We want our own robot vacuum cleaner for people in flats and small houses who can't or won't vacuum every day: hard floors, short rugs, pet hair. It should find its own way round and go back to its dock to charge. Plan on 50,000 a year, and aim for 45 euros ex works without the dock.

It has to get under sofas and beds, so keep it below 100 mm high and 420 mm across with everything that sticks out. Keep it under 3 kg, because people will carry it upstairs in one hand. Whatever they lift it by must take 30 N, and so must the nose when it runs into furniture. It should run 75 minutes on a charge at 24 W, move at 0.2 m/s or more, hold 0.3 litre of dust (about 150 g), pick up along skirting boards, get on and off short rugs and never go down the stairs by itself. Emptying it and clearing hair should need no tools. Shops also ask for UV light on the floor, which must go out when someone picks the machine up, and a place for our scent tablet, 25 mm across and 6 mm thick.

The dock and adapter exist already: 22 V, 1 A, for a 14.4 V pack. The dock has an infrared beacon, and its springs press up on three pads, each 14 mm wide and 10 mm deep. They sit 23 mm in from the rearmost point and 10.5 mm above the floor, at 57 and 34 mm right of the centre line and 41 mm left of it. The adapter has a 5.5/2.1 mm barrel plug. How you make it and who supplies what is up to you.

## Design

**What the brief adds up to**

Running 24 W for 75 minutes takes 30 Wh. At 3 kg the machine weighs 29 N, so the 30 N lifting load is its own weight with little added. The other hard cases are a 30 N knock on the nose, a wheel hanging over a stair, and hair round every shaft. The cost aim rules out brushless motors. At 50,000 a year moulds pay for themselves, so nearly every piece is moulded.

**Energy: cheap cells or light cells**

Four lithium cells would give 14.4 V and save several hundred grams, but they need balancing and protection. Twelve NiMH sub-C cells give 14.4 V × 2.5 Ah = 36 Wh, a fifth more than needed. They weigh 650 g, which the 3 kg limit allows, so cost decides for NiMH. The pack is 139 × 47 × 44 mm and goes in from below at the tail.

**Where the wheels go**

Wheels on the centre line would let a round body turn on the spot within its own outline. But the gearcases start 80 mm from the centre line, and their motors with encoders reach in to about 43 mm. A bin between them could be only some 86 mm wide. Moving the axle 63 mm behind the centre frees room for a bin 166 mm wide. The price is that the nose now swings at 184 + 63 = 247 mm from the turning point, so the robot must back out of tight corners before it turns.

**Air: a separate slot behind the brush**

Sucking through the brush's own bay is simpler. Its mouth is 180 × 39 mm, so 5 l/s would average only 0.7 m/s over it. Instead a silicone nozzle closes round a slot behind the brush. Air enters under a lip 178 mm wide and 3.5 mm high, at 5 l/s / 623 mm² = 8 m/s, and climbs a chimney in the bin, 101 × 6.3 mm at its foot, at 8 to 9 m/s. The nozzle's other edges skim 0.3 mm above a hard floor. A 58 mm acetal impeller sits directly on a 12 W brushed motor at 14,000 rpm. The 5 l/s is an estimate to be tested.

**Four drives from one set of gears**

All four geared drives use the same 12-tooth pinion and 54-tooth first gear, which serves the cost aim. Acetal runs against PA6 in every mesh.

- **Wheels:** 4.5 × 4 × 3.67 = 66:1. The motor's 0.0025 N m gives about 0.12 N m after losses of a quarter. That is 3.75 N at each 64 mm tyre, or 7.5 N together. If a rug costs 15% of the weight and the brush drags 1.5 N, the need is about 5.5 N. At 80 rpm the robot moves at 0.27 m/s.
- **Teeth:** tyre grip limits the wheel to about 0.4 N m. That is 23 N on the final gear's 17.6 mm pitch radius, or some 16 MPa in the 6 mm wide teeth with a form factor of 0.3.
- **Bearings:** half the weight, 13 N, hangs 15 mm outside the middle of the outer bronze bush. The bush then carries 23 N, or 0.6 MPa on 6 × 6 mm.
- **Main brush:** 7.5:1 turns the motor's 0.004 N m into 0.030 N m, or about 0.023 N m after losses of a quarter. The brush needs 0.025 N m at 900 rpm, so the motor runs about a tenth above its rating. One rated for 0.0045 N m must replace it, or the ratio must rise, and its heat is to be tested.
- **Side brush:** 48:1 gives about 0.14 N m, ample for its 0.02 N m, so its current is limited electronically.

**Rugs, stairs and a lamp that must go out**

Each gearcase swings on a 4 mm pin and lets its wheel drop 10.4 mm. An extension spring (0.41 N/mm, stretched 24 mm, on a 32 mm lever) presses the tyre, 46 mm from the pin, down with about 6.8 N at the top of the travel. At the bottom about 4 N is left. Right down, the arm's tail pushes a microswitch lever 1 mm past its trip point. The two switches' closed contacts are in series with the UV lamp's control, so one hanging wheel or one broken wire puts it out without software.

Four infrared sensors look at the floor, three in front and one at the tail. The middle front one is 60 mm ahead of the nose roller, which leaves 0.22 s to stop.

**A nose that feels and a handle that lies flat**

The bumper slides 4 mm on two arms and two rear guide posts. Two springs hold it forward with 1.9 N, rising to 2.8 N. Each arm carries a flag into an optical gate. A hard knock is meant to pass through two ribs into the top shell, which they meet after 4.1 mm. Guide slots cut for the same travel would end within 0.1 mm of that, and the guide posts could take part of the knock. The slots therefore run 1 mm further, which leaves the posts about 0.9 mm clear when the ribs bear.

A ring handle lies flush round the lid. Its trunnions are 70 mm in front of the centre, so most of the weight lies behind them. Raised, two toes bear on gusseted walls of the shell, 12 to 18 mm below the axis. With the mass centre about 95 mm behind the trunnions, holding the robot level takes 30 N × 95 mm = 2.9 N m, or some 190 N shared by the toes. That is an estimate.

**Materials and what the processes ask**

- **Body:** the chassis and shell are 2.2 mm ABS, with tapping screws straight into moulded bosses. Lid and handle are PC-ABS, because their trunnions carry load.
- **Moulds:** walls lean 0.6 to 1°, and 3° where mould halves shut on each other. Only the bumper's window, the lid's latch neck and the bin's outlet need slides.
- **Exceptions:** the brush core has one section over 162 mm, so it is extruded ABS. Axles are turned steel. The dock pads are nickel-plated brass from a progressive die. The side brush's hub is PP moulded over its bristles.
- **Bought:** motors, pack, switches, latch, UV tube and inverter, bushes, pins and screws.

**Wires, assembly and service**

The main board lies at the front. Leads from the dock pads, the rear sensor and the drop switches run outside the wheel wells. Those of the pack, the fan and the wheel motors run between the bin and the gearcases, the wheel motors' with slack for the drop. Forks hold both.

Drives and fan are built aside. The chassis then takes roller, sensors, wheel arms, brush drives, fan, board and bin from above, and the UV lamp and the bumper's rim from below. The top shell closes it with six screws from below, and the bumper follows. Nozzle, brushes and battery go in last from underneath, so they come out without opening the body. The bin lifts out under the lid, and the main brush comes out when its retainer is pinched.

**Check against the brief**

- **Size:** met against 420 mm across and 100 mm high. 360 mm long, about 372 mm wide from the side brush to the lamp lens on the other flank, 90 mm high over the lid's window.
- **Mass:** met on paper, 2.7 kg against 3 kg; the machine is to be weighed with its larger bin.
- **75 minutes at 24 W:** met on paper with a new pack (36 Wh / 24 W = 90 minutes). The draw and an aged pack are to be tested.
- **Speed:** met, 0.27 m/s against 0.2 m/s.
- **0.3 litre of dust:** missed. The bin holds 0.35 litre empty. Chimney, filter and finger wells leave about 0.28, and only about 0.18 lies below the chimney's top. The bin must grow forward over the brush's bay, beside the brush motor, and its chimney rise, until 0.12 litre more fits below that top; the leads that cross there and the finger wells above the chimney must then move. Whether dust also settles in front of the chimney, and the filter still passes air when buried deeper, is to be tested.
- **30 N on handle and nose:** to be tested. The handle's toes and trunnions and the bumper's ribs are the places to watch, and its guide posts when the knock comes from the side.
- **Skirting boards:** met in reach on the left only, where the side brush sweeps 13 mm past the flank's outermost point, its lamp lens. How much it picks up there is to be tested.
- **Hard floors, pet hair and rugs:** to be tested. The 18 mm nose roller needs a push of twice its load to climb a 5 mm edge. With about 7 N on it that is 14 N, against the wheels' rated 7.5 N: a larger roller or a short overload of the motors has to be worked out.
- **Stairs:** to be tested, on dark floors too. Backing aslant, a wheel can reach an edge before the tail sensor does; the robot needs sensors at its rear corners, or must back only over floor just crossed.
- **UV out when picked up:** missed. If only the nose is lifted, the wheels stay loaded and the switches don't act. The nose roller must drop when unloaded and open a third switch in the same series; its spring and travel have to be worked out. Lifting the whole machine is still to be tested.
- **No tools:** met for bin and main brush. Missed for the side brush, which has one screw, and for the nose roller and the drive wheels, which come out only with the body open. The side brush must snap onto its shaft, and the roller into its seat from below. A question to the buyer: may the drive wheels stay as they are?
- **Dock pads, plug and scent tablet:** met in their sizes and places: pads 14 × 10 mm, 23 mm in, 10.5 mm up, 57 and 34 mm right and 41 mm left; a 5.5/2.1 mm socket; a pocket 27 mm across and 7 mm deep. Charging isn't shown: 22 V covers the 19 V or so that twelve cells can reach, but the 1 A regulator and its heat have to be worked out. Finding the way round and back to the dock is to be tested.
- **45 euros:** not costed; parts, moulds and labour must be priced before release. NiMH cells, brushed motors, shared gears and moulded screw bosses serve it.

**A lamp still lit under a raised nose**

The model below still has the fixed roller, the small bin and the screwed side brush. All three hold up its release: the roller's switch because UV-C harms eyes and skin, the rest because the brief asks for it. The main brush's motor or its ratio is still to be changed too.

design.py (build123d, millimetres) builds the pieces and their assembly, and ends with product, the parts list, where each made piece names the folder of its shop programs. Its other words: bodies: what moves as one, the first standing still; joins: how the copies of a body hold; joints: a tree, each at 0 in the pose drawn; stops: copies that meet at the end of a range; couples: gears, screws, belts and cables; followers: pushed along until they touch; rolls: how it runs on the floor; springs: their two ends; cables: drawn only; order: each copy with the way it comes from, and how far; show: about six seconds of the product at work; along: threaded on before the wire is fixed; yearly: how many are made in a year; spec: the ratings, loads, sizes and flows of such a product; drives: what moves each axis; tools: tool points with their payload. Part 1 of 4:

FILE: design.py
"""Round robot vacuum cleaner. The bumper faces -y, the robot's left is +x."""

from functools import cache
from math import acos, atan2, cos, degrees, hypot, pi, radians, sin, sqrt, tan

from build123d import *


# Moulding
WALL, THIN_WALL = 2.2, 1.7
DRAFT, RIB_DRAFT, LAND = 1, 0.6, 2.8
SHUT_DRAFT = 3  # where the halves of a mould shut on each other
ROUND, RIB_ROUND = 1, 0.6  # inside corners of walls; of ribs, and where another piece lies close
BOSS, PILOT, CLEAR = 5.8, 2.3, 3.2  # for 2.9 mm tapping screws
SMALL_BOSS, SMALL_PILOT, SMALL_CLEAR = 4.5, 1.75, 2.4  # for 2.2 mm tapping screws
BOARD = 1.6

# Body
PLAN_ARCS = [(168, 72), (210, 32.7), (140, 54)]  # radius and turn, from the nose round one flank
PLATFORM_Z, FLOOR_Z, SEAM_Z, RIM_Z, TOP_Z = 9, 12, 40, 87.5, 88.5
FLOOR_TOP = FLOOR_Z + WALL
SHOULDER, BILGE, NOSE_Y, NOSE_BOSS_X = 30, 10, -157, 26
INNER_SHOULDER = 27.5
PLATFORM_X, PLATFORM_Y = 73, (14, 92.3)
SHELL_SCREWS, COLUMN_Z = [(113, -61.5), (150, 41), (88, 136)], 60
VENT_X, VENT_PITCH, VENTS, VENT_WIDE, VENT_R, VENT_Z = 95, 7, 7, 3.2, 159, 54
FLANK_NOSE, FLANK_TAIL = (159.4, -53), (171.5, 24)
FLANK_ARCS, FLANK_BACK = [(15, 88), (150, 24)], -6.6
FLANK_TABS = (-5, 81)
FLANK_SCREWS, FLANK_LEDS = (12, 52), (22, 32, 42)
RECESS_Y, RECESS_R, RECESS_Z = (52, 88), 160, 33  # the dock receiver's niche in the left flank

# Ring, lid and panel
RING_OUT, RING_IN, RING_END, RING_GAP = 146, 121, 37.7, 0.9
TRAY_Z, DECK_Z, DECK_Y, CRESCENT_Y = 78, 84, -38, -60
HANDLE_AXIS, HANDLE_PIN, HANDLE_OPEN = (-70, 83), 7.6, 90
HANDLE_TOE, HANDLE_STOP = (12, 5.4), (14, 63)  # each toe begins so far before the axis and so far under it; width and foot of the wall that it meets
LID_X, LID_FRONT, LID_CORNER, LID_REAR, LID_GAP = 94, -48.8, 65, 88, 0.4
LID_AXIS, LID_PIN, LID_OPEN, LID_WALL = (-44.2, 83.9), 4, 100, 2
LID_FOOT, LID_PRESS = DECK_Z + 1.6, 0.69  # its rim, and the degrees that it goes down to work the latch
OVAL_Y, OVAL, OVAL_BEZEL = -5, (51, 18), (2.2, 0.5)
PAD_X, PAD_Y = 33, (50, 71)
SCOOP_Y, SCOOP_Z, SCOOP_R = 86, 66, 138
LATCH_Y, LATCH_Z, LATCH, LATCH_SEAT = 77, DECK_Z - 0.8, (10, 8), 7.2
BIN_PAD, BIN_PAD_X = (20, 35, 5), 66
SCENT_AT, SCENT_D, SCENT_Z = (-52, 55), 26, 77
KEEPER_SCREW_X = 103
STRIP_Y, STRIP, FILM = -85, (172, 40), 0.5
KEY_Y, KEY_X, KEY_PITCH, KEY_D = -86, 42.7, 22.2, 13.5
DISPLAY_X, DISPLAY = -23.5, (25, 15.5, 8)
INDICATORS = {"Blue lamp": [(-72, -94.5)], "Red lamp": [(-54, -94.5), (-76, -77)], "Green lamp": [(-61, -77)], "Yellow lamp": [(-46, -77)]}
EYE_Y, EYE_REAR, EYE_R, EYE_SCREW, EYE_COLLAR = -134, -123, 108, (22, -133), (20, 15)
PANEL_SCREWS = [(87, -56), (89, -104)]
DISPLAY_BOARD_Z, DISPLAY_SCREWS = 78.8, [(79, -101), (79, -69), (31.5, -101)]

# Bumper
BUMPER_R, BUMPER_IN, BUMPER_Z, BUMPER_END, BUMPER_TRAVEL = 183.6, 153.7, (11.7, 88), -59, 4
VISOR_Z, VISOR = 58, (54, 22.5)
BUMPER_SCREWS, BUMPER_SCREW_R, BUMPER_POST_Z, BUMPER_RIB_X = (24, 60), 176.8, 58, 60
BUMPER_SPRING_Y, BUMPER_SPRING_Z, FLAG_X = (-118.5, -96.5), 18, 48
BUMPER_GUIDES, GUIDE_Z, GUIDE_SWAY = [(FLAG_X, -139), (133, -73)], 22.5, 1.3  # the rear guides let it yaw under a hit from the side
GUIDE_SPARE = 1  # the guide slots run on so far past the travel, so that the bumper's ribs take a hard knock
BUMPER_KEY_Y, BUMPER_KEY, BUMPER_KEY_Z = -167.3, (5.8, 6.4), 20  # where an arm sits on the rim

# Wheels
AXLE_Y, WHEEL_D, WHEEL_X, TYRE_WIDE, RIM_D, TREADS = 63, 64, 112, 14, 57, 18
WELL_X, WELL_Y = (WHEEL_X - 1.3, WHEEL_X + TYRE_WIDE + 3), (AXLE_Y + 1, WHEEL_D + 9)  # from and to; middle and length
GUARD_TOP, GUARD_SCREW_X, GUARD_PITCH = WHEEL_D + 4.5, WELL_X[1] + 5.3, 32  # the roof of each well
CASE_X, CASE_DEEP, CASE_PLATE = 80, 20, 2
PIVOT, PIVOT_D, PIVOT_LONG, DROP = (46, -3), 4, 32, 13  # the pivot from the axle
PIVOT_Y, PIVOT_Z = AXLE_Y + PIVOT[0], WHEEL_D / 2 + PIVOT[1]
PIVOT_X, TAIL = CASE_X + (CASE_DEEP + CASE_PLATE) / 2, (18.5, 7.4)  # the arm's tail ends so far behind and under the pivot
CAP_THICK, CAP_SCREW = 3.4, (14.6, 7)  # four screws a cap, one on each side of each end of the pin
DROP_SWITCH_Y, DROP_PRESSED = 13.7, 8.1  # behind the pivot; the lever's tip from the switch's holes with the wheel right down (it trips at 9.1)
SPRING_X, SPRING_PEG, SPRING_POST_Y = 105.6, (33, 29), 25
AXLE_D, AXLE_ENDS, AXLE_KNURL, AXLE_FLAT = 6, (0.5, 42), (7, 16), (30, 2.3)
AXLE_COLLAR = 7.5  # the final gear is pressed up to it
AXLE_PLAY, AXLE_CHAMFER, AXLE_TAP = 0.03, 0.4, (7, 10)  # depths of the M3 thread and its hole
GEAR_COVER_X, GEAR_COVER_Y, GEAR_COVER_SCREW = 91.5, (37, 116), 33

# Gears: module, teeth, profile shift
PINION, FIRST_WHEEL, FIRST_PINION = (0.5, 12, 0.3), (0.5, 54, -0.3), (0.6, 12, 0.3)
SECOND_WHEEL, SECOND_PINION, FINAL_GEAR = (0.6, 48, -0.3), (0.8, 12, 0.3), (0.8, 44, -0.3)
IDLER, BRUSH_GEAR, SIDE_GEAR = (0.6, 44, -0.3), (0.6, 20, 0.3), (0.8, 32, -0.3)
BACKLASH, GEAR_PIN, MOTOR_GRIP = 0.05, 2, CASE_PLATE + 0.5
FIRST_Z, SECOND_Z, FINAL_Z = (3.5, 6.5, 12), (7.5, 11, 19), (12.6, 18.6)  # faces, from the motor's seat
WHEEL_TRAIN = [(FINAL_GEAR, SECOND_PINION, 8), (SECOND_WHEEL, FIRST_PINION, 80), (FIRST_WHEEL, PINION, 152)]  # each mesh and its heading
BRUSH_TRAIN = [(BRUSH_GEAR, IDLER, 133), (IDLER, FIRST_PINION, 115), (FIRST_WHEEL, PINION, 35)]
SIDE_TRAIN = [(SIDE_GEAR, SECOND_PINION, -96), (SECOND_WHEEL, FIRST_PINION, -113), (FIRST_WHEEL, PINION, -20)]
MOTOR_370 = dict(d=24.4, body=30.8, boss=6.4, shaft=2, reach=9, screws=17)
MOTOR_365 = dict(d=27.7, body=32.6, boss=10, shaft=2.3, reach=12, screws=16)

# Brushes and roller
BRUSH_Y, BRUSH_Z, BRUSH_X, CORE_D, CORE_SQUARE, TUFTS, TUFT_PITCH = -32, 17, (-100, 62), 16, 5, 17, 9.5
BRUSH_BITE, TUFT_BEND = 1.5, 70  # free, the tufts would end so far under the floor, which lays them back by so many degrees
BRUSH_R, TUNNEL_X, BRUSH_BUSH_X = BRUSH_Z + BRUSH_BITE, (-112, 68), -112
BRUSH_BUSH, BRUSH_PIN, BRUSH_PIN_HEAD = (8, 4.04, 8), (4, 16), (6, 1)
RETAINER_X, RETAINER_LEGS = BRUSH_BUSH_X - 11.4, (8, 7, 12)  # its outer end; its legs' width, inner and outer face
BRUSH_CASE_X, BRUSH_CASE_DEEP = 70.8, 14
BRUSH_JOURNAL, GATE_WELL = BRUSH_CASE_DEEP + 0.4, 0.7  # the end of the brush gear's journal, and the depth of the well in it
BRUSH_CASE_SCREWS = [(78, -75, 25), (94, -35, 22.5)]
SIDE_BRUSH, SIDE_REACH, SIDE_HUB_D, ARM_TURN, ARM_D = (135, -31), 58, 22, 30, 2.4
ARM_SLOPE, ARM_Z = 12, 9.2  # free, the arms would end 4 under the floor
SIDE_CASE_Z, SIDE_CASE_SCREWS = 38.5, [(131, -53), (110, -21), (147, 27)]
SIDE_SHAFT_END, FELT = SIDE_CASE_Z - 6.5, (13, 6.6, 2.5)
ROLLER_Y, ROLLER_D, ROLLER_WIDE, ROLLER_PIN, ROLLER_SCREW_X, ROLLER_CAP_Z = -82, 18, 20, (3, 30), 25, 21.5
ROLLER_RIB = (4.4, 1.5)  # from the axis, and under the rim
BLADE_Y, BLADE_X, BLADE_MIDDLE, BLADE_SCREW_Y, BLADE_PITCH = (2.7, 12.3), 101, -10, 8.4, 46
BLADE_GAP = 0.3  # it skims a hard floor and does not drag
NOZZLE_X, LIP_Y, LIP_Z, LIP_TONGUE = (-106, 76), (-7.9, -6.6), 3.5, 3  # 5 l/s pass under the lip and up the chimney at 8 m/s

# Air path
MOUTH_X, MOUTH_Y, DUCT_X, DUCT_Z = 104, (-5, 1.5), 52, 22
DUCT_SEAL = [(2 * DUCT_X + 3, MOUTH_Y[1] - MOUTH_Y[0] + 6.4), (2 * DUCT_X - 4, MOUTH_Y[1] - MOUTH_Y[0] - 0.6)]  # outside and inside
BIN_X, BIN_Y, BIN_Z, BIN_WALL, CHIMNEY_Z = 83, (-11, 32.4), (27, 80.5), 1.6, 62
BIN_MIDDLE, BIN_LUG, BIN_HOOK = sum(BIN_Y) / 2, (1, 10, 13), 9  # the cover's hooks catch under these lugs
BIN_KEY, BIN_GRIP = (62, 2.4, 20), (21, 19, 16)  # place, size and length of the rib that lets it in one way only; each finger well
FILTER, FILTER_SEAT, BIN_ROUND = (84, 50, 4), BIN_Y[1] - BIN_WALL, BIN_WALL / 2
FAN_Y, FAN_Z, FAN_DEEP, IMPELLER_D, FAN_EYE, VANES = 52.9, 48, 15.5, 58, 30, 9
VOLUTE, FAN_PAD, FAN_PAD_Y = (1.2, 1.4, 10.8, 20), (12, 10, 4), 77  # gap at the tongue, growth of two arcs, height of the outlet; the foam under the motor
FAN_GRILLE = (5, 1.2)  # number and width of the bars that keep fingers out of the eye while the bin is out
FAN_SCREWS = [(31, 21.5), (27.5, -29), (-34.5, -25), (-46.5, 10)]
FAN_FOOT, FAN_SPACER, IMPELLER_Z = (22, 62, 25), 4.6, (5.2, 6.5, 13.3)

# Underside and electrics
BATTERY_Y, BATTERY, BATTERY_SCREW = 120, (139, 47, 44), (49, 88.5)
TONGUE_X = 23
UV_X, UV_Y, UV_BAY, UV_Z, UV_TUBE, UV_SCREW = 50.5, 51.5, (25, 59, 22.5), 16, 40, 25
UV_HOLE, UV_TUBE_D = (UV_X - 8.5, UV_Y + 20), 4
UV_GLASS, UV_BOSS_Z = (19, 30, 1), 14.5
REFLECTOR = (9, 9, 30, 0.5, 60)  # back, leg, length, sheet, bend
MAIN_SWITCH, SWITCH_PITCH, SWITCH_Z = (62.5, 88.5), 14, 20
PLATE_X, PLATE_Y, PLATE, PLATE_SHEET, PLATE_Z, PLATE_REACH = [(-57, 180), (-34, 0), (41, 0)], 153, (14, 10), 0.5, (10.5, 20), 10.5
STAIR_SENSORS = [(0, -142, 0), (113, -96, 50), (-113, -96, -50), (0, 158, 0)]
SENSOR_WINDOW, SENSOR_DIVIDER, SENSOR_SCOOP = (12.2, 7.6), 1.2, (26, 11, 1)
SENSOR_BOARD, SENSOR_SCREW, SENSOR_SOCKET, SENSOR_Z, SENSOR_PITCH = (38, 11), 14, -13.5, 19, 6
PLATE_EYE = (PLATE_REACH + 2.2, -3.2, 1.6)  # for its wire
DOCK_SENSOR = (150.6, 70.6, 110, 39.5)
MAIN_BOARD, MAIN_BOARD_Y, MAIN_BOARD_Z, MAIN_BOARD_CORNER = (164, 64), -110, 44, 16
MAIN_BOARD_SCREWS = [(60, -136), (60, -95), (0, -100)]
JACK_Z = 35.9
PACK_SOCKET, GATE_Y, INVERTER_AT = (-56, 106), -117, (57, 58)
PACK_TOP, CLIP_X, WIRE_SLOT = FLOOR_Z + BATTERY[2], WELL_X[1] + 4.3, 3
FORK_Y, FORK_SLOTS, REAR_FORK = -4, [(95, 55.5, 78), (102, 41.5, 59)], (115, 123, -50)  # x, floor and top of the inner and outer slot; place and heading
ENCODER_D, MOTOR_TABS, MOTOR_TAB_R = 24, 3.5, 8.5
SOCKETS = {  # on the main board: x, y, turn, poles, pitch
    "right motor": (-69, 27, 0, 2, 2), "jack": (-58.5, 27, 0, 2, 2.5), "plates": (-46.5, 27, 0, 3, 2.5), "pack": (-33.5, 27, 0, 3, 3.96),
    "switch": (-21.5, 27, 0, 2, 3.96), "fan": (-11, 27, 0, 2, 2.5), "display": (5, 27, 0, 8, 2), "brush": (20, 27, 0, 2, 2), "rear stair": (30, 27, 0, 3, 2),
    "uv": (40, 27, 0, 2, 2), "side": (49, 27, 0, 2, 2), "dock": (58, 27, 0, 4, 2), "left motor": (69, 27, 0, 2, 2), "front stair": (30, -27, 0, 3, 2),
    **{f"{hand} {name}": (side * 77, y, 90, poles, pitch) for hand, side in (("left", 1), ("right", -1))
       for name, y, poles, pitch in (("encoder", 18, 3, 1.5), ("drop", 9, 2, 1.5), ("lamp", 1, 2, 2), ("stair", -8, 3, 2))},
}
RIBBON_AT, FLANK_PADS, ENCODER_SOCKET, SOCKET_HIGH = (0, -14), [(17, -2), (17, 2)], 8.6, 6
DROP_CASE, DROP_FOOT, DROP_PITCH = (19.8, 10.2, 6.4), 2.9, 9.5  # the wheel-drop microswitch: case, foot below its holes, their pitch
DROP_HINGE, DROP_LEVER, DROP_PLUNGER_X = (-8.6, 7.6), (16, 3.6, 11.5), -2.5  # its lever's hinge, and length, width and slope as it lies on the arm's tail
DROP_HOOK = 2.5  # the width of the barbs that hold it
DROP_TABS, DROP_TAB = (-8, 0.8, 8), (0.5, 6.4, 3.2)  # its terminals: common, normally open, normally closed


# ---------------------------------------------------------------- features that many pieces share


def both(*points):
    """Each point and its mirror image on the other flank."""
    return [(side * x, *rest) for x, *rest in points for side in (1, -1)]


def polar(radius, angle, centre=(0, 0)):
    return centre[0] + radius * cos(radians(angle)), centre[1] + radius * sin(radians(angle))


def span(middle, length):
    return middle - length / 2, middle + length / 2


def lean(height, draft=RIB_DRAFT):
    return abs(height) * tan(radians(draft))


class Prism(BasePartObject):
    """A sketch at z0, drawn to z1 and narrowing on its way by the draft."""

    def __init__(self, outline, z0, z1, mode=Mode.ADD, draft=RIB_DRAFT):
        solids = []
        for face in outline.faces():
            solid = Solid.extrude(face, (0, 0, z1 - z0))
            if draft:
                solid = solid.draft(solid.faces().filter_by(Plane.XY, reverse=True), Plane((0, 0, 0), z_dir=(0, 0, z1 - z0)), draft)
            solids.append(Pos(0, 0, z0) * solid)
        super().__init__(Part(solids), mode=mode)


class Block(Prism):
    """A drafted box between two x and two y, with corners of radius r."""

    def __init__(self, xs, ys, zs, mode=Mode.ADD, r=0, draft=RIB_DRAFT):
        face = Face.make_rect(abs(xs[1] - xs[0]), abs(ys[1] - ys[0]))
        face = face.fillet_2d(r, face.vertices()) if r else face
        super().__init__(Pos(sum(xs) / 2, sum(ys) / 2) * face, *zs, mode, draft)


class Post(BasePartObject):
    """A round post or hole, d across at z0 and narrowing toward z1."""

    def __init__(self, d, z0, z1, mode=Mode.ADD, draft=RIB_DRAFT):
        plane, high = Plane((0, 0, z0), z_dir=(0, 0, z1 - z0)), abs(z1 - z0)
        solid = Solid.make_cone(d / 2, d / 2 - lean(high, draft), high, plane) if draft else Solid.make_cylinder(d / 2, high, plane)
        super().__init__(solid, mode=mode)


class Bore(Post):
    """A hole made by a straight core pin."""

    def __init__(self, d, z0, z1):
        super().__init__(d, z0, z1, Mode.SUBTRACT, 0)


class Boss(Post):
    """A screw boss, d across at its tip."""

    def __init__(self, d, root, tip, mode=Mode.ADD):
        super().__init__(d + 2 * lean(tip - root), root, tip, mode)


class Pilot(BasePartObject):
    """A drafted core hole, d across at its mouth, with a lead-in."""

    def __init__(self, d, mouth, floor, lead=0.3, mode=Mode.SUBTRACT):
        way = 1 if floor > mouth else -1
        super().__init__(turned((0, mouth), (d / 2 + lead, mouth), (d / 2, mouth + way * lead), (d / 2 - lean(floor - mouth), floor), (0, floor)), mode=mode)


class Seat(BasePartObject):
    """A hole for a pin or bush: d across over a straight land at its floor, drafted from there to a lead-in at its mouth."""

    def __init__(self, d, mouth, floor, lead=0.3, land=LAND):
        way, deep = 1 if floor > mouth else -1, abs(floor - mouth) - lead
        r = d / 2 + lean(max(deep - land, 0))
        straight = [(d / 2, floor - way * land)] if land < deep else []
        super().__init__(turned((0, mouth), (r + lead, mouth), (r, mouth + way * lead), *straight, (d / 2, floor), (0, floor)), mode=Mode.SUBTRACT)


class Arch(BasePartObject):
    """A round seat along x about the origin, open over depth toward +z (or -z), with drafted cheeks. Cheeks and ends lean further if the mould shuts on them."""

    def __init__(self, d, xs, depth, mode=Mode.SUBTRACT, shut=False):
        way, r, x = (1 if depth > 0 else -1), d / 2, min(xs)
        mouth = r + lean(depth, SHUT_DRAFT if shut else 1.5)
        cheeks = Wire.make_polygon([(x, r, 0), (x, mouth, depth), (x, -mouth, depth), (x, -r, 0)], close=False)
        seat = Edge.make_three_point_arc((x, -r, 0), (x, 0, -way * r), (x, r, 0))
        solid = Solid.extrude(Face(Wire([*cheeks.edges(), seat])), (max(xs) - x, 0, 0))
        if shut:
            solid = solid.draft(solid.faces().filter_by(Plane.YZ), Plane((0, 0, depth), z_dir=(0, 0, -way)), SHUT_DRAFT)
        super().__init__(solid, mode=mode)


def disc(radius, centre=(0, 0)):
    with BuildSketch() as outline:
        with Locations(centre):
            Circle(radius)
    return outline.sketch


def polygon(*corners):
    return Face(Wire.make_polygon(corners))


def tangent(a, b):
    """Heading of the outward normal of the line that wraps from circle a to circle b, anticlockwise."""
    (xa, ya), (xb, yb) = a[0], b[0]
    return degrees(atan2(yb - ya, xb - xa) - acos((a[1] - b[1]) / hypot(xb - xa, yb - ya)))


def hull(circles, grow=0):
    """The outline wrapped round circles (centre, radius), listed anticlockwise."""
    with BuildSketch() as outline:
        with BuildLine():
            for before, (centre, r), after in zip(circles[-1:] + circles, circles, circles[1:] + circles[:1]):
                start, end = tangent(before, (centre, r)), tangent((centre, r), after)
                CenterArc(centre, r + grow, start, (end - start) % 360)
                Line(polar(r + grow, end, centre), polar(after[1] + grow, end, after[0]))
        make_face()
    return outline.sketch


def turned(*corners):
    """The solid that an outline of (radius, z) sweeps about z."""
    return Solid.revolve(polygon(*[(r, 0, z) for r, z in corners]), 360, Axis.Z)


def barb_cores(xs, y, wide, zs):
    """The mould's blades that form the barbs of a pair of hooks, sized at the barbs. They lean further where they shut on the other half."""
    with BuildPart() as cores:
        for side in (1, -1):
            Block([side * x for x in xs], span(y, wide), zs, draft=-SHUT_DRAFT)
        Block(span(0, 2 * xs[1]), span(y, 2 * wide), zs, Mode.INTERSECT, draft=-RIB_DRAFT)
    return cores.part


def inside_corners(shape, *heights):
    """The sharp inside edges of a shape; with heights, those that lie level at one of them."""
    met, corners = {}, ShapeList()
    for face in shape.faces():
        for edge in face.edges():
            level = not heights or any(all(abs((edge @ t).Z - z) < 0.01 for t in (0, 0.3, 1)) for z in heights)
            if level and (other := met.setdefault(edge, face)) is not face:
                middle = edge @ 0.5
                if face.normal_at(middle).cross(edge % 0.5).dot(other.normal_at(middle)) > 0.3:
                    corners.append(edge)
    return corners


# ---------------------------------------------------------------- the body's outline


def plan(inset, nose=None):
    """The body from above: round under the bumper, fuller at the rear corners."""
    with BuildSketch() as outline:
        with BuildLine():
            (r, turn), ends = PLAN_ARCS[0], []
            front = CenterArc((0, 0), r - inset, -90 - turn, 2 * turn)
            for side, start, heading in ((1, front @ 1, front % 1), (-1, front @ 0, -(front % 0))):
                for r, turn in PLAN_ARCS[1:]:
                    arc = JernArc(start, heading, r - inset, side * turn)
                    start, heading = arc @ 1, arc % 1
                ends.append((start, heading))
            TangentArc(ends[0][0], ends[1][0], tangent=ends[0][1])
        make_face()
        if nose:
            with Locations((0, nose + inset)):
                Rectangle(400, 50, align=(Align.CENTER, Align.MAX), mode=Mode.SUBTRACT)
    return outline.sketch


def flank_plane(side):
    """A flank lens lies on this plane: x along it from its nose, z outward."""
    along = Vector(side * (FLANK_TAIL[0] - FLANK_NOSE[0]), FLANK_TAIL[1] - FLANK_NOSE[1]).normalized()
    return Plane((side * FLANK_NOSE[0], FLANK_NOSE[1], SEAM_Z), along, (side * along.Y, -side * along.X, 0))


def jack_plane():
    """Where the charging socket sits on the right flank, z outward."""
    (front, first), (flank, second) = PLAN_ARCS[:2]
    x, y = polar(flank, first + second - 90, polar(front - flank, first - 90))
    out_x, out_y = polar(1, first + second - 90)
    return Plane((-x, y, JACK_Z), (out_y, out_x, 0), (-out_x, out_y, 0))


def teardrop(inset):
    """Half the outline of a flank lens."""
    with BuildSketch() as outline:
        with BuildLine():
            start, heading = Vector(inset, 0), Vector(0, 1)
            for r, turn in FLANK_ARCS:
                arc = JernArc(start, heading, r - inset, -turn)
                start, heading = arc @ 1, arc % 1
            rest = 180 - sum(turn for _, turn in FLANK_ARCS)
            tail = JernArc(start, heading, start.Y / sin(radians(rest)), -rest)
            Line(tail @ 1, (inset, 0))
        make_face()
    return outline.sketch


@cache
def flank_form(inset, back):
    half = teardrop(inset)
    with BuildPart() as form:
        revolve(half, Axis.X, 180)
        Prism(half + half.mirror(Plane.XZ), 0, back, draft=-1.5)
    return form.part


# ---------------------------------------------------------------- top shell


def lid_plan(grow, front):
    sag = LID_REAR - LID_CORNER
    radius = (LID_X**2 + sag**2) / (2 * sag)
    with BuildSketch() as outline:
        with Locations((0, LID_REAR - radius)):
            Circle(radius + grow)
        with Locations((0, front)):
            Rectangle(2 * (LID_X + grow), 300, align=(Align.CENTER, Align.MIN), mode=Mode.INTERSECT)
    return outline.sketch


def crown(inset, flat, edge, edge_z, corner=0):
    """A turned cap, level out to the radius flat, that rolls down to edge_z at its edge, where it is rounded by corner."""
    roll = ((edge - flat) ** 2 + (TOP_Z - edge_z) ** 2) / (2 * (TOP_Z - edge_z))
    r, top = edge - inset, TOP_Z - inset
    with BuildPart() as cap:
        with BuildSketch(Plane.XZ) as section:
            with BuildLine():
                rim = (r, TOP_Z - roll + sqrt((roll - inset) ** 2 - (r - flat) ** 2))
                Polyline(rim, (r + 0.25, TRAY_Z - 3.5), (0, TRAY_Z - 3.5), (0, top), (flat, top))
                TangentArc((flat, top), rim, tangent=(1, 0))
            make_face()
            if corner:
                fillet(section.vertices().sort_by_distance(rim)[0], corner)
        revolve(axis=Axis.Z)
    return cap.part


def scoop(grow):
    """The finger hollow under the back of the handle."""
    centre, r, floor = (SCOOP_Y, SCOOP_Z - 2), 24.8 - grow, SCOOP_Z - grow
    with BuildPart() as hollow:
        with BuildSketch(Plane.YZ):
            with BuildLine():
                CenterArc(centre, r, 90, -55)
                knee = polar(r, 35, centre)
                foot = (knee[0] + (knee[1] - floor) * tan(radians(35)), floor)
                Polyline(knee, foot, (160, floor), (160, 95), (SCOOP_Y, 95), (SCOOP_Y, centre[1] + r))
            make_face()
        extrude(amount=150, both=True)
        Post(2 * (SCOOP_R + grow), 96, 50, Mode.INTERSECT, 3)
    return hollow.part


@cache
def shell_form(inset):
    """The top shell as a solid, so far inside its skin."""
    tray, deck = TRAY_Z - inset, DECK_Z - inset
    with BuildPart() as island:  # the red crescents, and the deck under the lid
        add(crown(inset, 90, RING_IN - 1, 87, ROUND if inset == WALL else 0))
        Block((-130, 130), (-130, CRESCENT_Y + inset), (95, 70), Mode.SUBTRACT)
        Prism(lid_plan(LID_GAP + inset, -80), TOP_Z + 0.5, deck, Mode.SUBTRACT)
        Block(span(0, 2 * (LID_X + inset) + 0.5), (-80, DECK_Y + inset), (DECK_Z + 1, 70), Mode.SUBTRACT)
    with BuildPart() as form:
        if inset == WALL:  # the mould shuts on the inner skin behind the vents, so it leans further there
            Prism(plan(inset), SEAM_Z - 1, VENT_Z - 1, draft=DRAFT)
            Prism(plan(inset + lean(VENT_Z - SEAM_Z, DRAFT)), VENT_Z - 1, RIM_Z - inset, draft=SHUT_DRAFT)
        else:
            Prism(plan(inset), SEAM_Z - bool(inset), RIM_Z - inset, draft=DRAFT)
        fillet(form.faces().sort_by(Axis.Z)[-1].edges(), INNER_SHOULDER if inset == WALL else SHOULDER - inset)
        Post(2 * (RING_OUT + RING_GAP + inset), TOP_Z, tray, Mode.SUBTRACT)
        Block(span(0, 261.4 + 2 * inset), (HANDLE_AXIS[0] - 4.7 - inset, CRESCENT_Y), (TOP_Z, tray), Mode.SUBTRACT)  # a notch at each end of the ring makes room for the raised handle
        add(island.part)
        if not inset:
            fillet(inside_corners(form.part, tray), RIB_ROUND)
        add(scoop(inset), mode=Mode.SUBTRACT)
        with Locations(SCENT_AT):
            Post(SCENT_D + 1 + 1.5 * inset, TOP_Z, SCENT_Z - 0.75 * inset, Mode.SUBTRACT)
    return form.part


@cache
def vents():
    """Seven slots over each rear shoulder."""
    with BuildPart() as slots:
        for (x,) in both(*[(VENT_X + k * VENT_PITCH,) for k in range(VENTS)]):
            start = sqrt(VENT_R**2 - x**2)
            Block(span(x, VENT_WIDE + 0.4), (start, start + 42), (90, VENT_Z), r=1.5)
    return slots.part


@cache
def shell_notches():
    """What is cut from the shell's upright walls, open below."""
    with BuildPart() as notches:
        for side in (1, -1):  # the lid's trunnions slide in along these, under the crescents' skin
            Block((side * (LID_X - 0.2), side * (LID_X + 4.7)), (CRESCENT_Y - 1, LID_AXIS[0] + 4.3), (LID_AXIS[1] + LID_PIN / 2 + 0.1, 70), draft=-SHUT_DRAFT)
        with Locations(flank_plane(1), flank_plane(-1)):
            add(flank_form(-0.2, FLANK_BACK))
        Block((-16.5, 16.5), (-175, -160), (SEAM_Z - 1, SEAM_Z + 15), draft=SHUT_DRAFT)  # the forward sensor looks out here
    return notches.part


def make_top_shell():
    axis_y, axis_z = HANDLE_AXIS
    with BuildPart() as bosses:
        with Locations(*both(*SHELL_SCREWS)):
            Boss(BOSS, TOP_Z, COLUMN_Z)
        with Locations(*both((KEEPER_SCREW_X, LID_AXIS[0]))):
            Boss(SMALL_BOSS, TOP_Z, TRAY_Z - WALL)
        with Locations((0, LATCH_Y)):
            Block(span(0, LATCH[0] + 3.4), span(0, LATCH[1] + 3.4), (DECK_Z, LATCH_Z - LATCH_SEAT))
        wide, foot = HANDLE_STOP
        with Locations(*both((SHELL_SCREWS[0][0], axis_y + HANDLE_TOE[1] - lean(TOP_Z - axis_z + HANDLE_TOE[0])))):  # the raised handle's toes bear on these walls
            Block(span(0, wide), (0, WALL + 0.4), (TOP_Z, foot))
            with Locations(*both((wide / 2 - 1, 0))):
                Block((-1, 1), (0, 11), (TOP_Z, foot))
        add(shell_form(WALL / 2), mode=Mode.INTERSECT)
    with BuildPart() as shell:
        add(shell_form(0))
        outside = shell.edges()
        add(shell_form(WALL), mode=Mode.SUBTRACT)
        trough = [edge for edge in inside_corners(shell.part) if edge not in outside and hypot(edge.center().X, edge.center().Y) > RING_OUT]  # between the tray and the shoulder
        steps = [edge for edge in inside_corners(shell.part, SCOOP_Z, TRAY_Z - WALL, DECK_Z - WALL) if edge.length > 30]
        fillet(trough + steps, ROUND)
        Prism(plan(WALL / 2), SEAM_Z, SEAM_Z + 2.3, Mode.SUBTRACT)  # rebate for the chassis's lip
        add(bosses.part)
        with Locations(*both((LID_X - 4.2, axis_y))):  # cradles of the handle: the front cheek takes the load, the lid passes over the rear one
            Block((-1.8, 1.8), (-12, 0), (TRAY_Z, axis_z + 1.5))
            Block((-1.8, 1.8), (-12, 8), (TRAY_Z, axis_z - 1.5))
        Block(span(0, 2 * LID_X - 8), (LID_AXIS[0], LID_AXIS[0] + 1.8), (TRAY_Z, TRAY_Z + 2.8))  # the open lid's lip bears on this, and spares its trunnions
        fillet([edge for edge in inside_corners(shell.part, TRAY_Z) if edge.length > LID_X], RIB_ROUND)
        with Locations((0, axis_y, axis_z)):
            Arch(HANDLE_PIN + 0.3, (-92, 92), 2)
        add([vents(), shell_notches()], mode=Mode.SUBTRACT)
        for side in (1, -1):  # the handle's ends dip through these
            rear = axis_y + axis_z - TRAY_Z + 0.25
            slot = [(95, rear), (130.4, rear), (130.4, -74.4), (126, -74.4), (121, -82.3), (115, -90.6), (99.5, -78.6), (95, -75)]
            Prism(polygon(*[(side * x, y) for x, y in slot]), TRAY_Z - 2.5, TRAY_Z + 0.1, Mode.SUBTRACT, 0)
        Block(span(0, 2 * BIN_X + 2.2), (BIN_Y[0] - 1.1, BIN_Y[1] + 1.1), (DECK_Z + 0.1, DECK_Z - 3), Mode.SUBTRACT, 4, 0)  # the bin's opening
        Block(span(0, 2 * BIN_X + 8), span(BIN_MIDDLE, BIN_LUG[1] + 5), (DECK_Z + 0.1, DECK_Z - 3), Mode.SUBTRACT, 1, 0)
        Block(span(BIN_KEY[0], BIN_KEY[1] + 2), (BIN_Y[0] - BIN_KEY[1] - 1.5, BIN_Y[0]), (DECK_Z + 0.1, DECK_Z - 3), Mode.SUBTRACT, draft=0)
        Block((-84, 84), span(STRIP_Y, 42), (TRAY_Z + 0.1, TRAY_Z - 3), Mode.SUBTRACT, 3, 0)  # room under the display board
        with Locations((0, LATCH_Y)):
            Block(span(0, LATCH[0]), span(0, LATCH[1]), (DECK_Z + 1, 70), Mode.SUBTRACT, draft=0)
            Block(span(0, LATCH[0] + 2.8), span(0, LATCH[1] + 2.8), (DECK_Z + 1, LATCH_Z), Mode.SUBTRACT, draft=0)
        with Locations(SCENT_AT), GridLocations(5, 1, 4, 1):  # the exhaust passes the fragrance
            Block((-1, 1), (-8, 8), (SCENT_Z + 1, SCENT_Z - 3), Mode.SUBTRACT, draft=0)
        for x, y in SHELL_SCREWS:
            with Locations(*both((x, y))):
                Pilot(PILOT, COLUMN_Z, COLUMN_Z + (15.5 if hypot(x, y) < RING_OUT else 19.5))
        with Locations(*both((KEEPER_SCREW_X, LID_AXIS[0]))):
            Pilot(SMALL_PILOT, TRAY_Z - WALL, 85.5)
        with Locations(*both(*PANEL_SCREWS)):
            Bore(CLEAR, TRAY_Z - 3, TRAY_Z + 1)
        with Locations(*both(EYE_SCREW)):
            Bore(SMALL_CLEAR, TRAY_Z - 3, TRAY_Z + 1)
    return shell.part


# ---------------------------------------------------------------- handle, lid and panel


def ring_mouth(shift):
    """The wedge in front of the handle's ends, moved back by shift."""
    apex = shift / cos(radians(RING_END))
    return polygon((0, apex), polar(260, 180 + RING_END, (0, apex)), (0, -300), polar(260, -RING_END, (0, apex)))


@cache
def handle_form(inset):
    foot, middle = TRAY_Z + 0.3 - bool(inset), (RING_IN + RING_OUT) / 2
    with BuildPart() as form:
        with BuildSketch(Plane.XZ.rotated((0, 0, -90))) as section:
            with BuildLine():
                inner, outer = (RING_IN + 0.2 + inset, 87.5 - inset), (RING_OUT - 0.2 - inset, 86.8 - inset)
                Polyline(inner, (RING_IN + inset, foot), (RING_OUT - inset, foot), outer)
                ThreePointArc(inner, (middle, 88.2 - inset), outer)
            make_face()
            if not inset:
                fillet(section.vertices().sort_by(Axis.Y)[-2:], 1.2)
        revolve(axis=Axis.Z)
        Prism(ring_mouth(inset), 89, 75, Mode.SUBTRACT, DRAFT)
    return form.part


def make_handle():
    axis_y, axis_z = HANDLE_AXIS
    with BuildPart() as ribs:
        for k in range(-9, 10):  # zigzag ribs against twist
            with Locations(Location(polar((RING_IN + RING_OUT) / 2, 90 + 11.5 * k), 90 + 11.5 * k + (45 if k % 2 else -45))):
                Block((-19, 19), (-0.75, 0.75), (87, TRAY_Z + 0.6))
        with Locations(*both((113, 0))):  # it lies on these
            Block((-0.8, 0.8), (-87, -46), (87, TRAY_Z))
        with Locations(*[(0, y) for y in span(axis_y, HANDLE_PIN - 2)]):  # these back the trunnions
            Block((-130, 130), (-0.8, 0.8), (87, TRAY_Z + 1.5))
        with Locations(*both((SHELL_SCREWS[0][0], axis_y - HANDLE_TOE[0]))):  # toes
            Block((-10, 10), (-10, 0), (87, axis_z - HANDLE_TOE[1]))
        add(handle_form(1), mode=Mode.INTERSECT)
    with BuildPart() as handle:
        add(handle_form(0))
        add(handle_form(2.6), mode=Mode.SUBTRACT)
        add(ribs.part)
        with BuildPart():  # trunnions
            with Locations(*both((LID_X + 2, axis_y, axis_z))):
                Cylinder(HANDLE_PIN / 2, 16, rotation=(0, 90, 0))
            add(handle_form(1), mode=Mode.SUBTRACT)
        with Locations(*both((LID_X, axis_y))):  # trunnions and toes are cored
            Block((-4, 4), (-0.8, 0.8), (TRAY_Z, axis_z + 1), Mode.SUBTRACT)
        with Locations(*both((SHELL_SCREWS[0][0] + 1.6, axis_y - HANDLE_TOE[0] - 2.4))):
            Post(2.4, axis_z - HANDLE_TOE[1], axis_z + 1.5, Mode.SUBTRACT)
    return handle.part


@cache
def lid_form(inset):
    """Flat, with a roll along the hinge and a soft fall to the rear edge."""
    sag = LID_REAR - LID_CORNER
    radius, roll = (LID_X**2 + sag**2) / (2 * sag), TOP_Z - LID_AXIS[1]
    with BuildPart() as form:
        with Locations((0, LID_REAR - radius)):
            add(crown(inset, radius - 13, radius, TOP_Z - 1.8))
        with BuildSketch(Plane.YZ):
            with BuildLine():
                arc = CenterArc(LID_AXIS, roll - inset, 90, 80)
                foot = LID_FOOT - bool(inset)
                Polyline(arc @ 0, (LID_AXIS[0] + 2, TOP_Z + 1), (100, TOP_Z + 1), (100, foot), ((arc @ 1).X + 6, foot), ((arc @ 1).X + 3, (arc @ 1).Y - bool(inset)), arc @ 1)
            make_face()
        extrude(amount=LID_X - inset, both=True, mode=Mode.INTERSECT)
    return form.part


def striker_notches():
    """A forked slide forms the neck that the latch grips.."""
    zs = (LATCH_Z - 2, LATCH_Z)
    with BuildPart() as fork:
        Block((-5, 5), (LATCH_Y - 2, LID_REAR + 40), zs, draft=0)
        Block((-1.3, 1.3), (LATCH_Y - 3, LATCH_Y + 3), zs, Mode.SUBTRACT, draft=0)
    return fork.part


def make_lid():
    axis_y, axis_z = LID_AXIS
    under = TOP_Z - LID_WALL
    with BuildPart() as lid:
        add(lid_form(0))
        add(lid_form(LID_WALL), mode=Mode.SUBTRACT)
        with BuildSketch(Plane.XY.offset(TOP_Z)):  # the push pad
            with Locations((0, PAD_Y[0] + 5)):
                Ellipse(PAD_X, PAD_Y[1] - PAD_Y[0] - 5)
            with Locations((0, PAD_Y[0])):
                Rectangle(80, 30, align=(Align.CENTER, Align.MIN), mode=Mode.INTERSECT)
        extrude(amount=-1, mode=Mode.SUBTRACT)
        with BuildSketch(Plane.XY.offset(TOP_Z - 1)):  # grip ridges in it and before it
            for y, wide in ((PAD_Y[1] - 4, 13), (PAD_Y[1] - 7, 15), (PAD_Y[0] - 5, 10), (PAD_Y[0] - 9, 12)):
                SlotArc(Edge.make_three_point_arc((-wide, y - 2), (0, y), (wide, y - 2)), 1.2)
        extrude(amount=1.4)
        with BuildSketch(Plane.XY.offset(under)):
            with Locations((0, OVAL_Y)):
                Ellipse(*OVAL)
        extrude(amount=LID_WALL, mode=Mode.SUBTRACT)
        with BuildSketch(Plane.XY.offset(TOP_Z)):  # a step round the window
            with Locations((0, OVAL_Y)):
                Ellipse(OVAL[0] + OVAL_BEZEL[0], OVAL[1] + OVAL_BEZEL[0])
        extrude(amount=-OVAL_BEZEL[1], mode=Mode.SUBTRACT)
        with Locations(*both((LID_X - 1.5, axis_y))):  # trunnions on ears
            Block((-1.4, 1.4), (-2.2, 2.2), (under + 0.5, axis_z))
        with Locations(*both((LID_X + 0.7, axis_y, axis_z))):
            Cylinder(LID_PIN / 2, 7, rotation=(0, 90, 0))
        with Locations(*both((LID_X - 8, axis_y))):  # gussets of the ears
            Block((-6, 6), (-0.75, 0.75), (under + 0.5, axis_z - 1.5))
        with Locations((0, LATCH_Y)):  # the latch's striker
            Block((-2, 2), (-0.8, 0.8), (under + 0.3, LATCH_Z - 4))
        add(striker_notches(), mode=Mode.SUBTRACT)
    return lid.part


def make_bin_pad():
    """Foam under the lid: it holds the bin on its seal, and gives when the lid is pushed to unlatch.."""
    with BuildPart() as pad:
        with BuildSketch():
            RectangleRounded(*BIN_PAD[:2], 2)
        extrude(amount=BIN_PAD[2])
    return pad.part


def make_lid_window():
    """Origin: its middle, on the lid's underside."""
    rise = 1.5
    across = (OVAL[1] ** 2 + rise**2) / (2 * rise)
    with BuildPart() as window:
        with BuildSketch(Plane.XZ):
            with BuildLine():
                arc = ThreePointArc((-OVAL[0], LID_WALL), (0, LID_WALL + rise), (OVAL[0], LID_WALL))
                Polyline(arc @ 1, (OVAL[0], -30), (-OVAL[0], -30), arc @ 0)
            make_face()
        dome = revolve(axis=Axis((0, 0, LID_WALL + rise - across), (1, 0, 0)))
        add(dome.moved(Pos(0, 0, -LID_WALL - 0.5)), mode=Mode.SUBTRACT)
        with BuildSketch():
            Ellipse(OVAL[0] - 0.1, OVAL[1] - 0.1)
        extrude(amount=5, mode=Mode.INTERSECT)
        with BuildSketch():  # gluing flange
            Ellipse(OVAL[0] + 3, OVAL[1] + 3)
            Ellipse(OVAL[0] - 2, OVAL[1] - 2, mode=Mode.SUBTRACT)
        extrude(amount=-1.2)
    return window.part


def make_hinge_keeper():
    """Origin: on its screw, where it meets the shell.."""
    seat = LID_AXIS[1] - TRAY_Z + WALL
    cheek = (LID_X + 0.5 - KEEPER_SCREW_X, LID_X + 4.4 - KEEPER_SCREW_X)
    with BuildPart() as keeper:
        Block((cheek[0] - 3, 4), (-4.5, 4.5), (0, -2), r=1.5)
        Block(cheek, (-4.2, 4.2), (0, seat + 1.5))
        with Locations((0, 0, seat)):
            Arch(LID_PIN + 0.2, (-12, 0), 3)
        Bore(SMALL_CLEAR, -2, 0)
    return keeper.part


def eye_centre():
    return 0, EYE_REAR - EYE_R


@cache
def panel_form(inset):
    with BuildSketch() as outline:
        with Locations((0, LID_FRONT - 0.8 - inset)):
            Rectangle(2 * (LID_X - inset), 120, align=(Align.CENTER, Align.MAX))
        with BuildSketch():  # wings out to the handle's ends
            add(ring_mouth(-1.5 - inset))
            with Locations((0, -60)):
                Rectangle(300, 100, align=(Align.CENTER, Align.MAX), mode=Mode.INTERSECT)
    r = EYE_R + 1.3 * inset
    with BuildPart() as form:
        Prism(outline.sketch, TRAY_Z - bool(inset), TOP_Z + 1)
        add(crown(inset, 134, RING_OUT, 86.6, ROUND if inset else 0), mode=Mode.INTERSECT)
        with Locations(eye_centre()):  # the bevelled bay of the receiver lens
            add(turned((0, 70), (r - 0.2, 70), (r, 85 - inset), (r + 8.5, 90 - inset), (r + 8.5, 92), (0, 92)), mode=Mode.SUBTRACT)
    return form.part


def key_places():
    return [(KEY_X + k * KEY_PITCH, KEY_Y) for k in (-1, 0, 1)]


def lamp_places():
    return [at for places in INDICATORS.values() for at in places]


def display_screws():
    return both(*DISPLAY_SCREWS[:2]) + DISPLAY_SCREWS[2:]


def panel_notches():
    """Ways for the display board's tongue and the handle's trunnions."""
    with BuildPart() as notches:
        Block((-10, 10), (EYE_REAR - 4.5, EYE_REAR + 5), (TRAY_Z - 1, DISPLAY_BOARD_Z + BOARD + 1), draft=SHUT_DRAFT)
        with Locations(*both((LID_X - 2.7, *HANDLE_AXIS))):
            Arch(HANDLE_PIN + 0.3, (-4.2, 4.2), -6, Mode.ADD, shut=True)
    return notches.part


def make_panel():
    under, board_top = TOP_Z - 2, DISPLAY_BOARD_Z + BOARD
    with BuildPart() as panel:
        add(panel_form(0))
        add(panel_form(2), mode=Mode.SUBTRACT)
        fillet([edge for edge in inside_corners(panel.part) if edge.length > 50], ROUND)
        Block(span(0, STRIP[0] + 0.4), span(STRIP_Y, STRIP[1] + 0.4), (TOP_Z, TOP_Z - FILM), Mode.SUBTRACT, 8.2)
        add(panel_notches(), mode=Mode.SUBTRACT)
        with Locations(*both(*PANEL_SCREWS)):
            Boss(BOSS - 0.4, under + 0.3, TRAY_Z)
            Pilot(PILOT, TRAY_Z, under + 0.2)
        with Locations(*display_screws()):
            Boss(SMALL_BOSS, under + 0.3, board_top)
            Pilot(SMALL_PILOT, board_top, under)
        with Locations(*key_places()):
            Bore(KEY_D + 0.6, under, TOP_Z)
        with Locations(*lamp_places()):
            Bore(3.3, under, TOP_Z)
        Block(span(DISPLAY_X, DISPLAY[0] + 0.6), span(KEY_Y, DISPLAY[1] + 0.6), (under, TOP_Z), Mode.SUBTRACT, draft=0)
    return panel.part


def strip_holes():
    """Centre and diameter of each round hole, from the strip's middle."""
    return [((x, y - STRIP_Y), d) for places, d in ((key_places(), KEY_D + 0.6), (lamp_places(), 3.2)) for x, y in places]


def make_control_strip():
    with BuildPart() as strip:
        with BuildSketch():
            RectangleRounded(*STRIP, 8)
            with Locations((DISPLAY_X, KEY_Y - STRIP_Y)):
                RectangleRounded(DISPLAY[0] + 0.6, DISPLAY[1] + 0.6, 0.5, mode=Mode.SUBTRACT)
            for at, d in strip_holes():
                with Locations(at):
                    Circle(d / 2, mode=Mode.SUBTRACT)
        extrude(amount=FILM)
    return strip.part


def make_button():
    """Origin: on the top of its switch's stem."""
    with BuildPart() as button:
        Post(KEY_D, -2.6, 2)
        fillet(button.edges().sort_by(Axis.Z)[-1], 1)
        Post(KEY_D + 2, -2.6, -1.6)  # a flange under the panel keeps it in
        Post(KEY_D - 2.6, -2.6, 0.4, Mode.SUBTRACT)
        Post(5.4, 0.4, -2.6)
        Block((-1.18, 1.18), (-1.18, 1.18), (-2.6, 0), Mode.SUBTRACT, draft=0)  # grips the 2.4 square stem
    return button.part


@cache
def eye_form(inset):
    with BuildSketch() as outline:
        Circle(RING_OUT - inset)
        with Locations(eye_centre()):
            Circle(EYE_R - 0.5 - inset, mode=Mode.INTERSECT)
        Rectangle(2 * (48 - inset), 400, mode=Mode.INTERSECT)
    with BuildPart() as form:
        Prism(outline.sketch, TRAY_Z - bool(inset), 86 - inset)
        if inset:
            fillet(form.edges().filter_by_position(Axis.Z, TRAY_Z, TOP_Z), RIB_ROUND)
        with Locations((0, EYE_Y, 78.4)):  # the receiver's dome
            add(Solid.make_sphere(10.2 - inset, angle1=25))
    return form.part


def make_receiver_lens():
    with BuildSketch() as collar:  # round the dome, with a neck to each edge
        with Locations((0, EYE_Y)):
            Circle(EYE_COLLAR[0] / 2)
            Rectangle(EYE_COLLAR[0] - 4, EYE_COLLAR[0] + 3)
            Circle(EYE_COLLAR[1] / 2, mode=Mode.SUBTRACT)
        with Locations(eye_centre()):
            Circle(EYE_R - 0.9, mode=Mode.INTERSECT)
    with BuildPart() as lens:
        add(eye_form(0))
        Prism(collar.sketch, 86, 86.6, draft=0)
        add(eye_form(1.5), mode=Mode.SUBTRACT)
        add(panel_notches(), mode=Mode.SUBTRACT)
        with Locations(*both(EYE_SCREW)):
            Boss(SMALL_BOSS, 85, TRAY_Z)
            Pilot(SMALL_PILOT, TRAY_Z, 84.6)
    return lens.part


def make_flank_lens():
    half = teardrop(-1.5)
    with BuildPart() as lens:
        add(flank_form(0, FLANK_BACK + 1.4))
        Prism(half + half.mirror(Plane.XZ), FLANK_BACK + 1.4, FLANK_BACK, draft=0)  # flange behind the walls
        Block((FLANK_TABS[0], 2), (-3, 3), (FLANK_BACK + 3, FLANK_BACK), draft=0)
        Block((74, FLANK_TABS[1]), (-3, 3), (FLANK_BACK + 1.4, FLANK_BACK), draft=0)
        add(flank_form(1.6, FLANK_BACK - 1), mode=Mode.SUBTRACT)
        with BuildPart():  # bosses of the lamp board
            with Locations(*[(x, 0) for x in FLANK_SCREWS]):
                Boss(SMALL_BOSS - 0.3, 16, FLANK_BACK)
            add(flank_form(0.8, FLANK_BACK - 1), mode=Mode.INTERSECT)
        for x, floor in zip(FLANK_SCREWS, (8, 7)):
            with Locations((x, 0)):
                Pilot(SMALL_PILOT, FLANK_BACK, floor)
    return lens.part


# ---------------------------------------------------------------- bumper


@cache
def bumper_form(inset):
    """The bumper's section, turned right round, so far inside its skin."""
    (foot, top), r = BUMPER_Z, SHOULDER - inset
    knee = (BUMPER_R - lean(top - SHOULDER - foot) - SHOULDER, top - SHOULDER)
    with BuildPart() as form:
        with BuildSketch(Plane.XZ):
            with BuildLine():
                arc = CenterArc(knee, r, RIB_DRAFT, 90 - RIB_DRAFT)
                Polyline(arc @ 1, (0, top - inset), (0, foot - inset), (BUMPER_R - inset, foot - inset), arc @ 0)
            make_face()
        revolve(axis=Axis.Z)
    return form.part

def bumper_reach(inset):
    """What lies in front of the bumper's two rounded ends."""
    end, centre = BUMPER_END - inset, (165, BUMPER_END - 40)
    knee = polar(40 - inset, 135, centre)
    with BuildSketch() as outline:
        with BuildLine():
            for x, y in both(knee):
                side = 1 if x > 0 else -1
                TangentArc((side * centre[0], end), (x, y), tangent=(-side, 0))
                Line((side * centre[0], end), (side * 200, end))
            tips = both(polar(20, 225, knee))
            Polyline(both(knee)[0], *tips, both(knee)[1])
            Polyline((200, end), (200, -200), (-200, -200), (-200, end))
        make_face()
    return outline.sketch


def visor_prism(grow):
    with BuildPart() as prism:
        with BuildSketch(Plane.XZ.offset(150)):
            with Locations((0, VISOR_Z)):
                Ellipse(VISOR[0] + grow, VISOR[1] + grow)
        extrude(amount=70)
    return prism.part


def bumper_screws():
    return both(*[polar(BUMPER_SCREW_R, turn - 90) for turn in BUMPER_SCREWS])


def bumper_sweep():
    """The room that the shell takes as the bumper gives. The mould parts on it, along the inner edge of each end wall."""
    with BuildPart() as room:
        Post(2 * (PLAN_ARCS[0][0] + BUMPER_TRAVEL + 0.5 + lean(RIM_Z - SHOULDER - 5, SHUT_DRAFT)), 5, RIM_Z, draft=SHUT_DRAFT)
        fillet(room.edges().sort_by(Axis.Z)[-1], SHOULDER)
    return room.part


def make_bumper():
    with BuildPart() as room:
        add(bumper_form(WALL))
        Prism(bumper_reach(WALL), 5, 95, Mode.INTERSECT)
        fillet(room.edges().filter_by(GeomType.BSPLINE), RIB_ROUND)
    with BuildPart() as bosses:
        with Locations(*bumper_screws()):
            Boss(SMALL_BOSS, 85, BUMPER_POST_Z)
        add(bumper_form(WALL / 2), mode=Mode.INTERSECT)
    with BuildPart() as ribs:  # these take a hard knock into the shell
        with Locations(*both((BUMPER_RIB_X, 0))):
            Block((-0.9, 0.9), (-BUMPER_R, -150), (BUMPER_Z[1], SEAM_Z + 10))
        add(bumper_form(WALL / 2), mode=Mode.INTERSECT)
        with Locations((0, -BUMPER_TRAVEL - 0.1)):
            Post(2 * PLAN_ARCS[0][0], SEAM_Z, 95, Mode.SUBTRACT, DRAFT)
    with BuildPart() as bumper:
        add(bumper_form(0))
        Prism(bumper_reach(0), 5, 95, Mode.INTERSECT)
        add(room.part, mode=Mode.SUBTRACT)
        add(bumper_sweep(), mode=Mode.SUBTRACT)
        Post(2 * BUMPER_IN, 95, 70, Mode.SUBTRACT, 0)
        add(ribs.part)
        fillet(inside_corners(bumper.part), RIB_ROUND)
        with BuildPart(mode=Mode.SUBTRACT):  # a bevel inside the skirt clears the root of the rim's lip
            Post(2 * (BUMPER_R - WALL + RIB_ROUND), BUMPER_Z[0], BUMPER_Z[0] + 2 * RIB_ROUND, draft=45)
            Block((-200, 200), (-200, BUMPER_END - 4), (BUMPER_Z[0], SEAM_Z), Mode.INTERSECT)
        add(bosses.part)
        with Locations(*bumper_screws()):
            Pilot(SMALL_PILOT, BUMPER_POST_Z, BUMPER_POST_Z + 12)
        add(visor_prism(0.15) - bumper_form(0.9), mode=Mode.SUBTRACT)  # the window's rebate
        add(visor_prism(-3), mode=Mode.SUBTRACT)
    return bumper.part


def make_bumper_window():
    with BuildPart() as window:
        add(visor_prism(0))
        add(bumper_form(-0.7), mode=Mode.INTERSECT)
        add(bumper_form(0.85), mode=Mode.SUBTRACT)
    return window.part


def make_bumper_rim():
    """The bumper's lower edge, with the end tabs that carry it under the chassis."""
    top, inside, lip_high = BUMPER_Z[0], BUMPER_R - WALL - 0.3, 13
    with BuildPart() as lip:  # it stiffens the rim, and stands inside the bumper's skirt
        Prism(disc(inside) - disc(inside - THIN_WALL), top, top + lip_high)
        Block((-200, 200), (BUMPER_END - 6, 200), (top + lip_high, top), Mode.SUBTRACT)
    with BuildPart() as rim:
        with BuildSketch(Plane.XY.offset(top)):
            Circle(BUMPER_R)
            Circle(170, mode=Mode.SUBTRACT)
            for side in (1, -1):
                add(polygon((side * 128, BUMPER_END - 8), (side * 128, -116), (side * 160, -80), (side * 160, BUMPER_END - 8)))
            with Locations((0, BUMPER_END)):
                Rectangle(400, 300, align=(Align.CENTER, Align.MIN), mode=Mode.SUBTRACT)
        extrude(amount=-WALL)
        add(lip.part)
        with Locations(*bumper_screws()):  # hollow posts
            Boss(7, top, BUMPER_POST_Z)
        fillet(inside_corners(rim.part, top), RIB_ROUND)
        with Locations(*bumper_screws()):
            Post(5.7, top - WALL, BUMPER_POST_Z - 2, Mode.SUBTRACT)
            Bore(SMALL_CLEAR, top, BUMPER_POST_Z)
        with Locations(*both(BUMPER_GUIDES[1])):  # guide posts
            Boss(BOSS, top, GUIDE_Z)
            Pilot(PILOT, GUIDE_Z, top - 0.7)
        with Locations(*both((FLAG_X, BUMPER_KEY_Y))):  # square keys for the arms
            Block(span(0, BUMPER_KEY[0]), span(0, BUMPER_KEY[1]), (top, BUMPER_KEY_Z))
            Pilot(PILOT, BUMPER_KEY_Z, top - 0.7)
    return rim.part


def make_bumper_arm():
    """It slides on the chassis's floor, with a guide slot, a spring's seat and the flag of an optical gate. Origin: on the ground, abreast of the robot's centre.."""
    low, high, guide, seat = FLOOR_TOP + 0.1, GUIDE_Z - 0.3, BUMPER_GUIDES[0][1], BUMPER_SPRING_Y[0]
    key, slot = span(BUMPER_KEY_Y, BUMPER_KEY[1] + 0.1), (guide - BOSS / 2 - 0.2 - BUMPER_TRAVEL - GUIDE_SPARE, guide + BOSS / 2 + 0.2)
    with BuildPart() as arm:
        Block((-5.6, 5.6), (key[0] - 1.4, seat), (low, high), r=3.5)  # its nose clears the rim's lip
        Block(span(0, BUMPER_KEY[0] + 0.1), key, (low, BUMPER_KEY_Z), Mode.SUBTRACT)
        with Locations((0, BUMPER_KEY_Y)):
            Bore(CLEAR, BUMPER_KEY_Z, high)
        for ys in ((key[1] + WALL, slot[0] - WALL), slot):
            Block((-3.3, 3.3), ys, (low, high), Mode.SUBTRACT, 1.5)
        Block((-3.3, 3.3), (slot[1] + WALL, seat - WALL), (high, low), Mode.SUBTRACT, 1.5)
        Block((-1, 1), (seat - 8, seat - 0.2), (low, MAIN_BOARD_Z - 5))
        Block((-1.6, 1.6), (seat - 1, seat + 3), span(BUMPER_SPRING_Z, 3.2))
    return arm.part


# ---------------------------------------------------------------- chassis


@cache
def chassis_hollows(grow):
    """The pockets that open downward, grown by a wall's thickness."""
    with BuildPart() as tunnel:
        with Locations((0, BRUSH_Y, BRUSH_Z)):
            Arch(2 * (BRUSH_R + 1 + grow), (-125, 80), -12, Mode.ADD)
        Block((TUNNEL_X[0] - grow, TUNNEL_X[1] + grow), (-70, 10), (4, 45), Mode.INTERSECT)
        if not grow:
            fillet(tunnel.edges().filter_by(GeomType.ELLIPSE), ROUND)
    with BuildPart() as niche:
        Block((120, 200), (RECESS_Y[0] - grow, RECESS_Y[1] + grow), (5, RECESS_Z + grow))
        Post(2 * (RECESS_R - grow), RECESS_Z + 5, 0, Mode.SUBTRACT)
    with BuildPart() as hollows:
        Block(span(0, BATTERY[0] + 2 + 2 * grow), span(BATTERY_Y, BATTERY[1] + 2 + 2 * grow), (5, PACK_TOP + 1 + grow), r=2 * ROUND + grow)
        Block(span(UV_X, UV_BAY[0] + 2 * grow), span(UV_Y, UV_BAY[1] + 2 * grow), (5, UV_BAY[2] + grow), r=9 + grow)
        fillet([edge for roof in hollows.faces().filter_by(Plane.XY).sort_by(Axis.Z)[-2:] for edge in roof.edges()], ROUND + grow)
        mouth = (MOUTH_Y[0] - grow, MOUTH_Y[1] + grow)
        Block(span(0, 2 * (MOUTH_X + grow)), mouth, (5, FLOOR_Z + 4 + grow), r=2.5 + grow)
        if not grow:
            fillet(hollows.faces(Select.LAST).sort_by(Axis.Z)[-1].edges(), ROUND)
        add([tunnel.part, niche.part])
        Block(span(PACK_SOCKET[0], 22.6 + 2 * grow), span(PACK_SOCKET[1], 12.6 + 2 * grow), (PACK_TOP - 5, PACK_TOP + 3.2 + grow))  # seat of its socket
        Block(span(0, 2 * (DUCT_X + grow)), mouth, (5, DUCT_Z + grow))
        Block((NOZZLE_X[0] + 2.5 - grow, NOZZLE_X[1] - 2.5 + grow), (LIP_Y[0] - 1.5 * grow, LIP_Y[1] + grow), (5, FLOOR_Z + LIP_TONGUE + grow))  # grips the nozzle's lip
        with Locations((0, BRUSH_Y, BRUSH_Z)):  # seat of the brush's bush
            Arch(BRUSH_BUSH[0] + 0.1 + 2 * grow, (BRUSH_BUSH_X - 18 - grow, BRUSH_BUSH_X + 2), -12, Mode.ADD)
        with Locations(*both(*SHELL_SCREWS)):
            Post(7.8 + 1.6 * grow, 5, COLUMN_Z - WALL + grow)
    return hollows.part
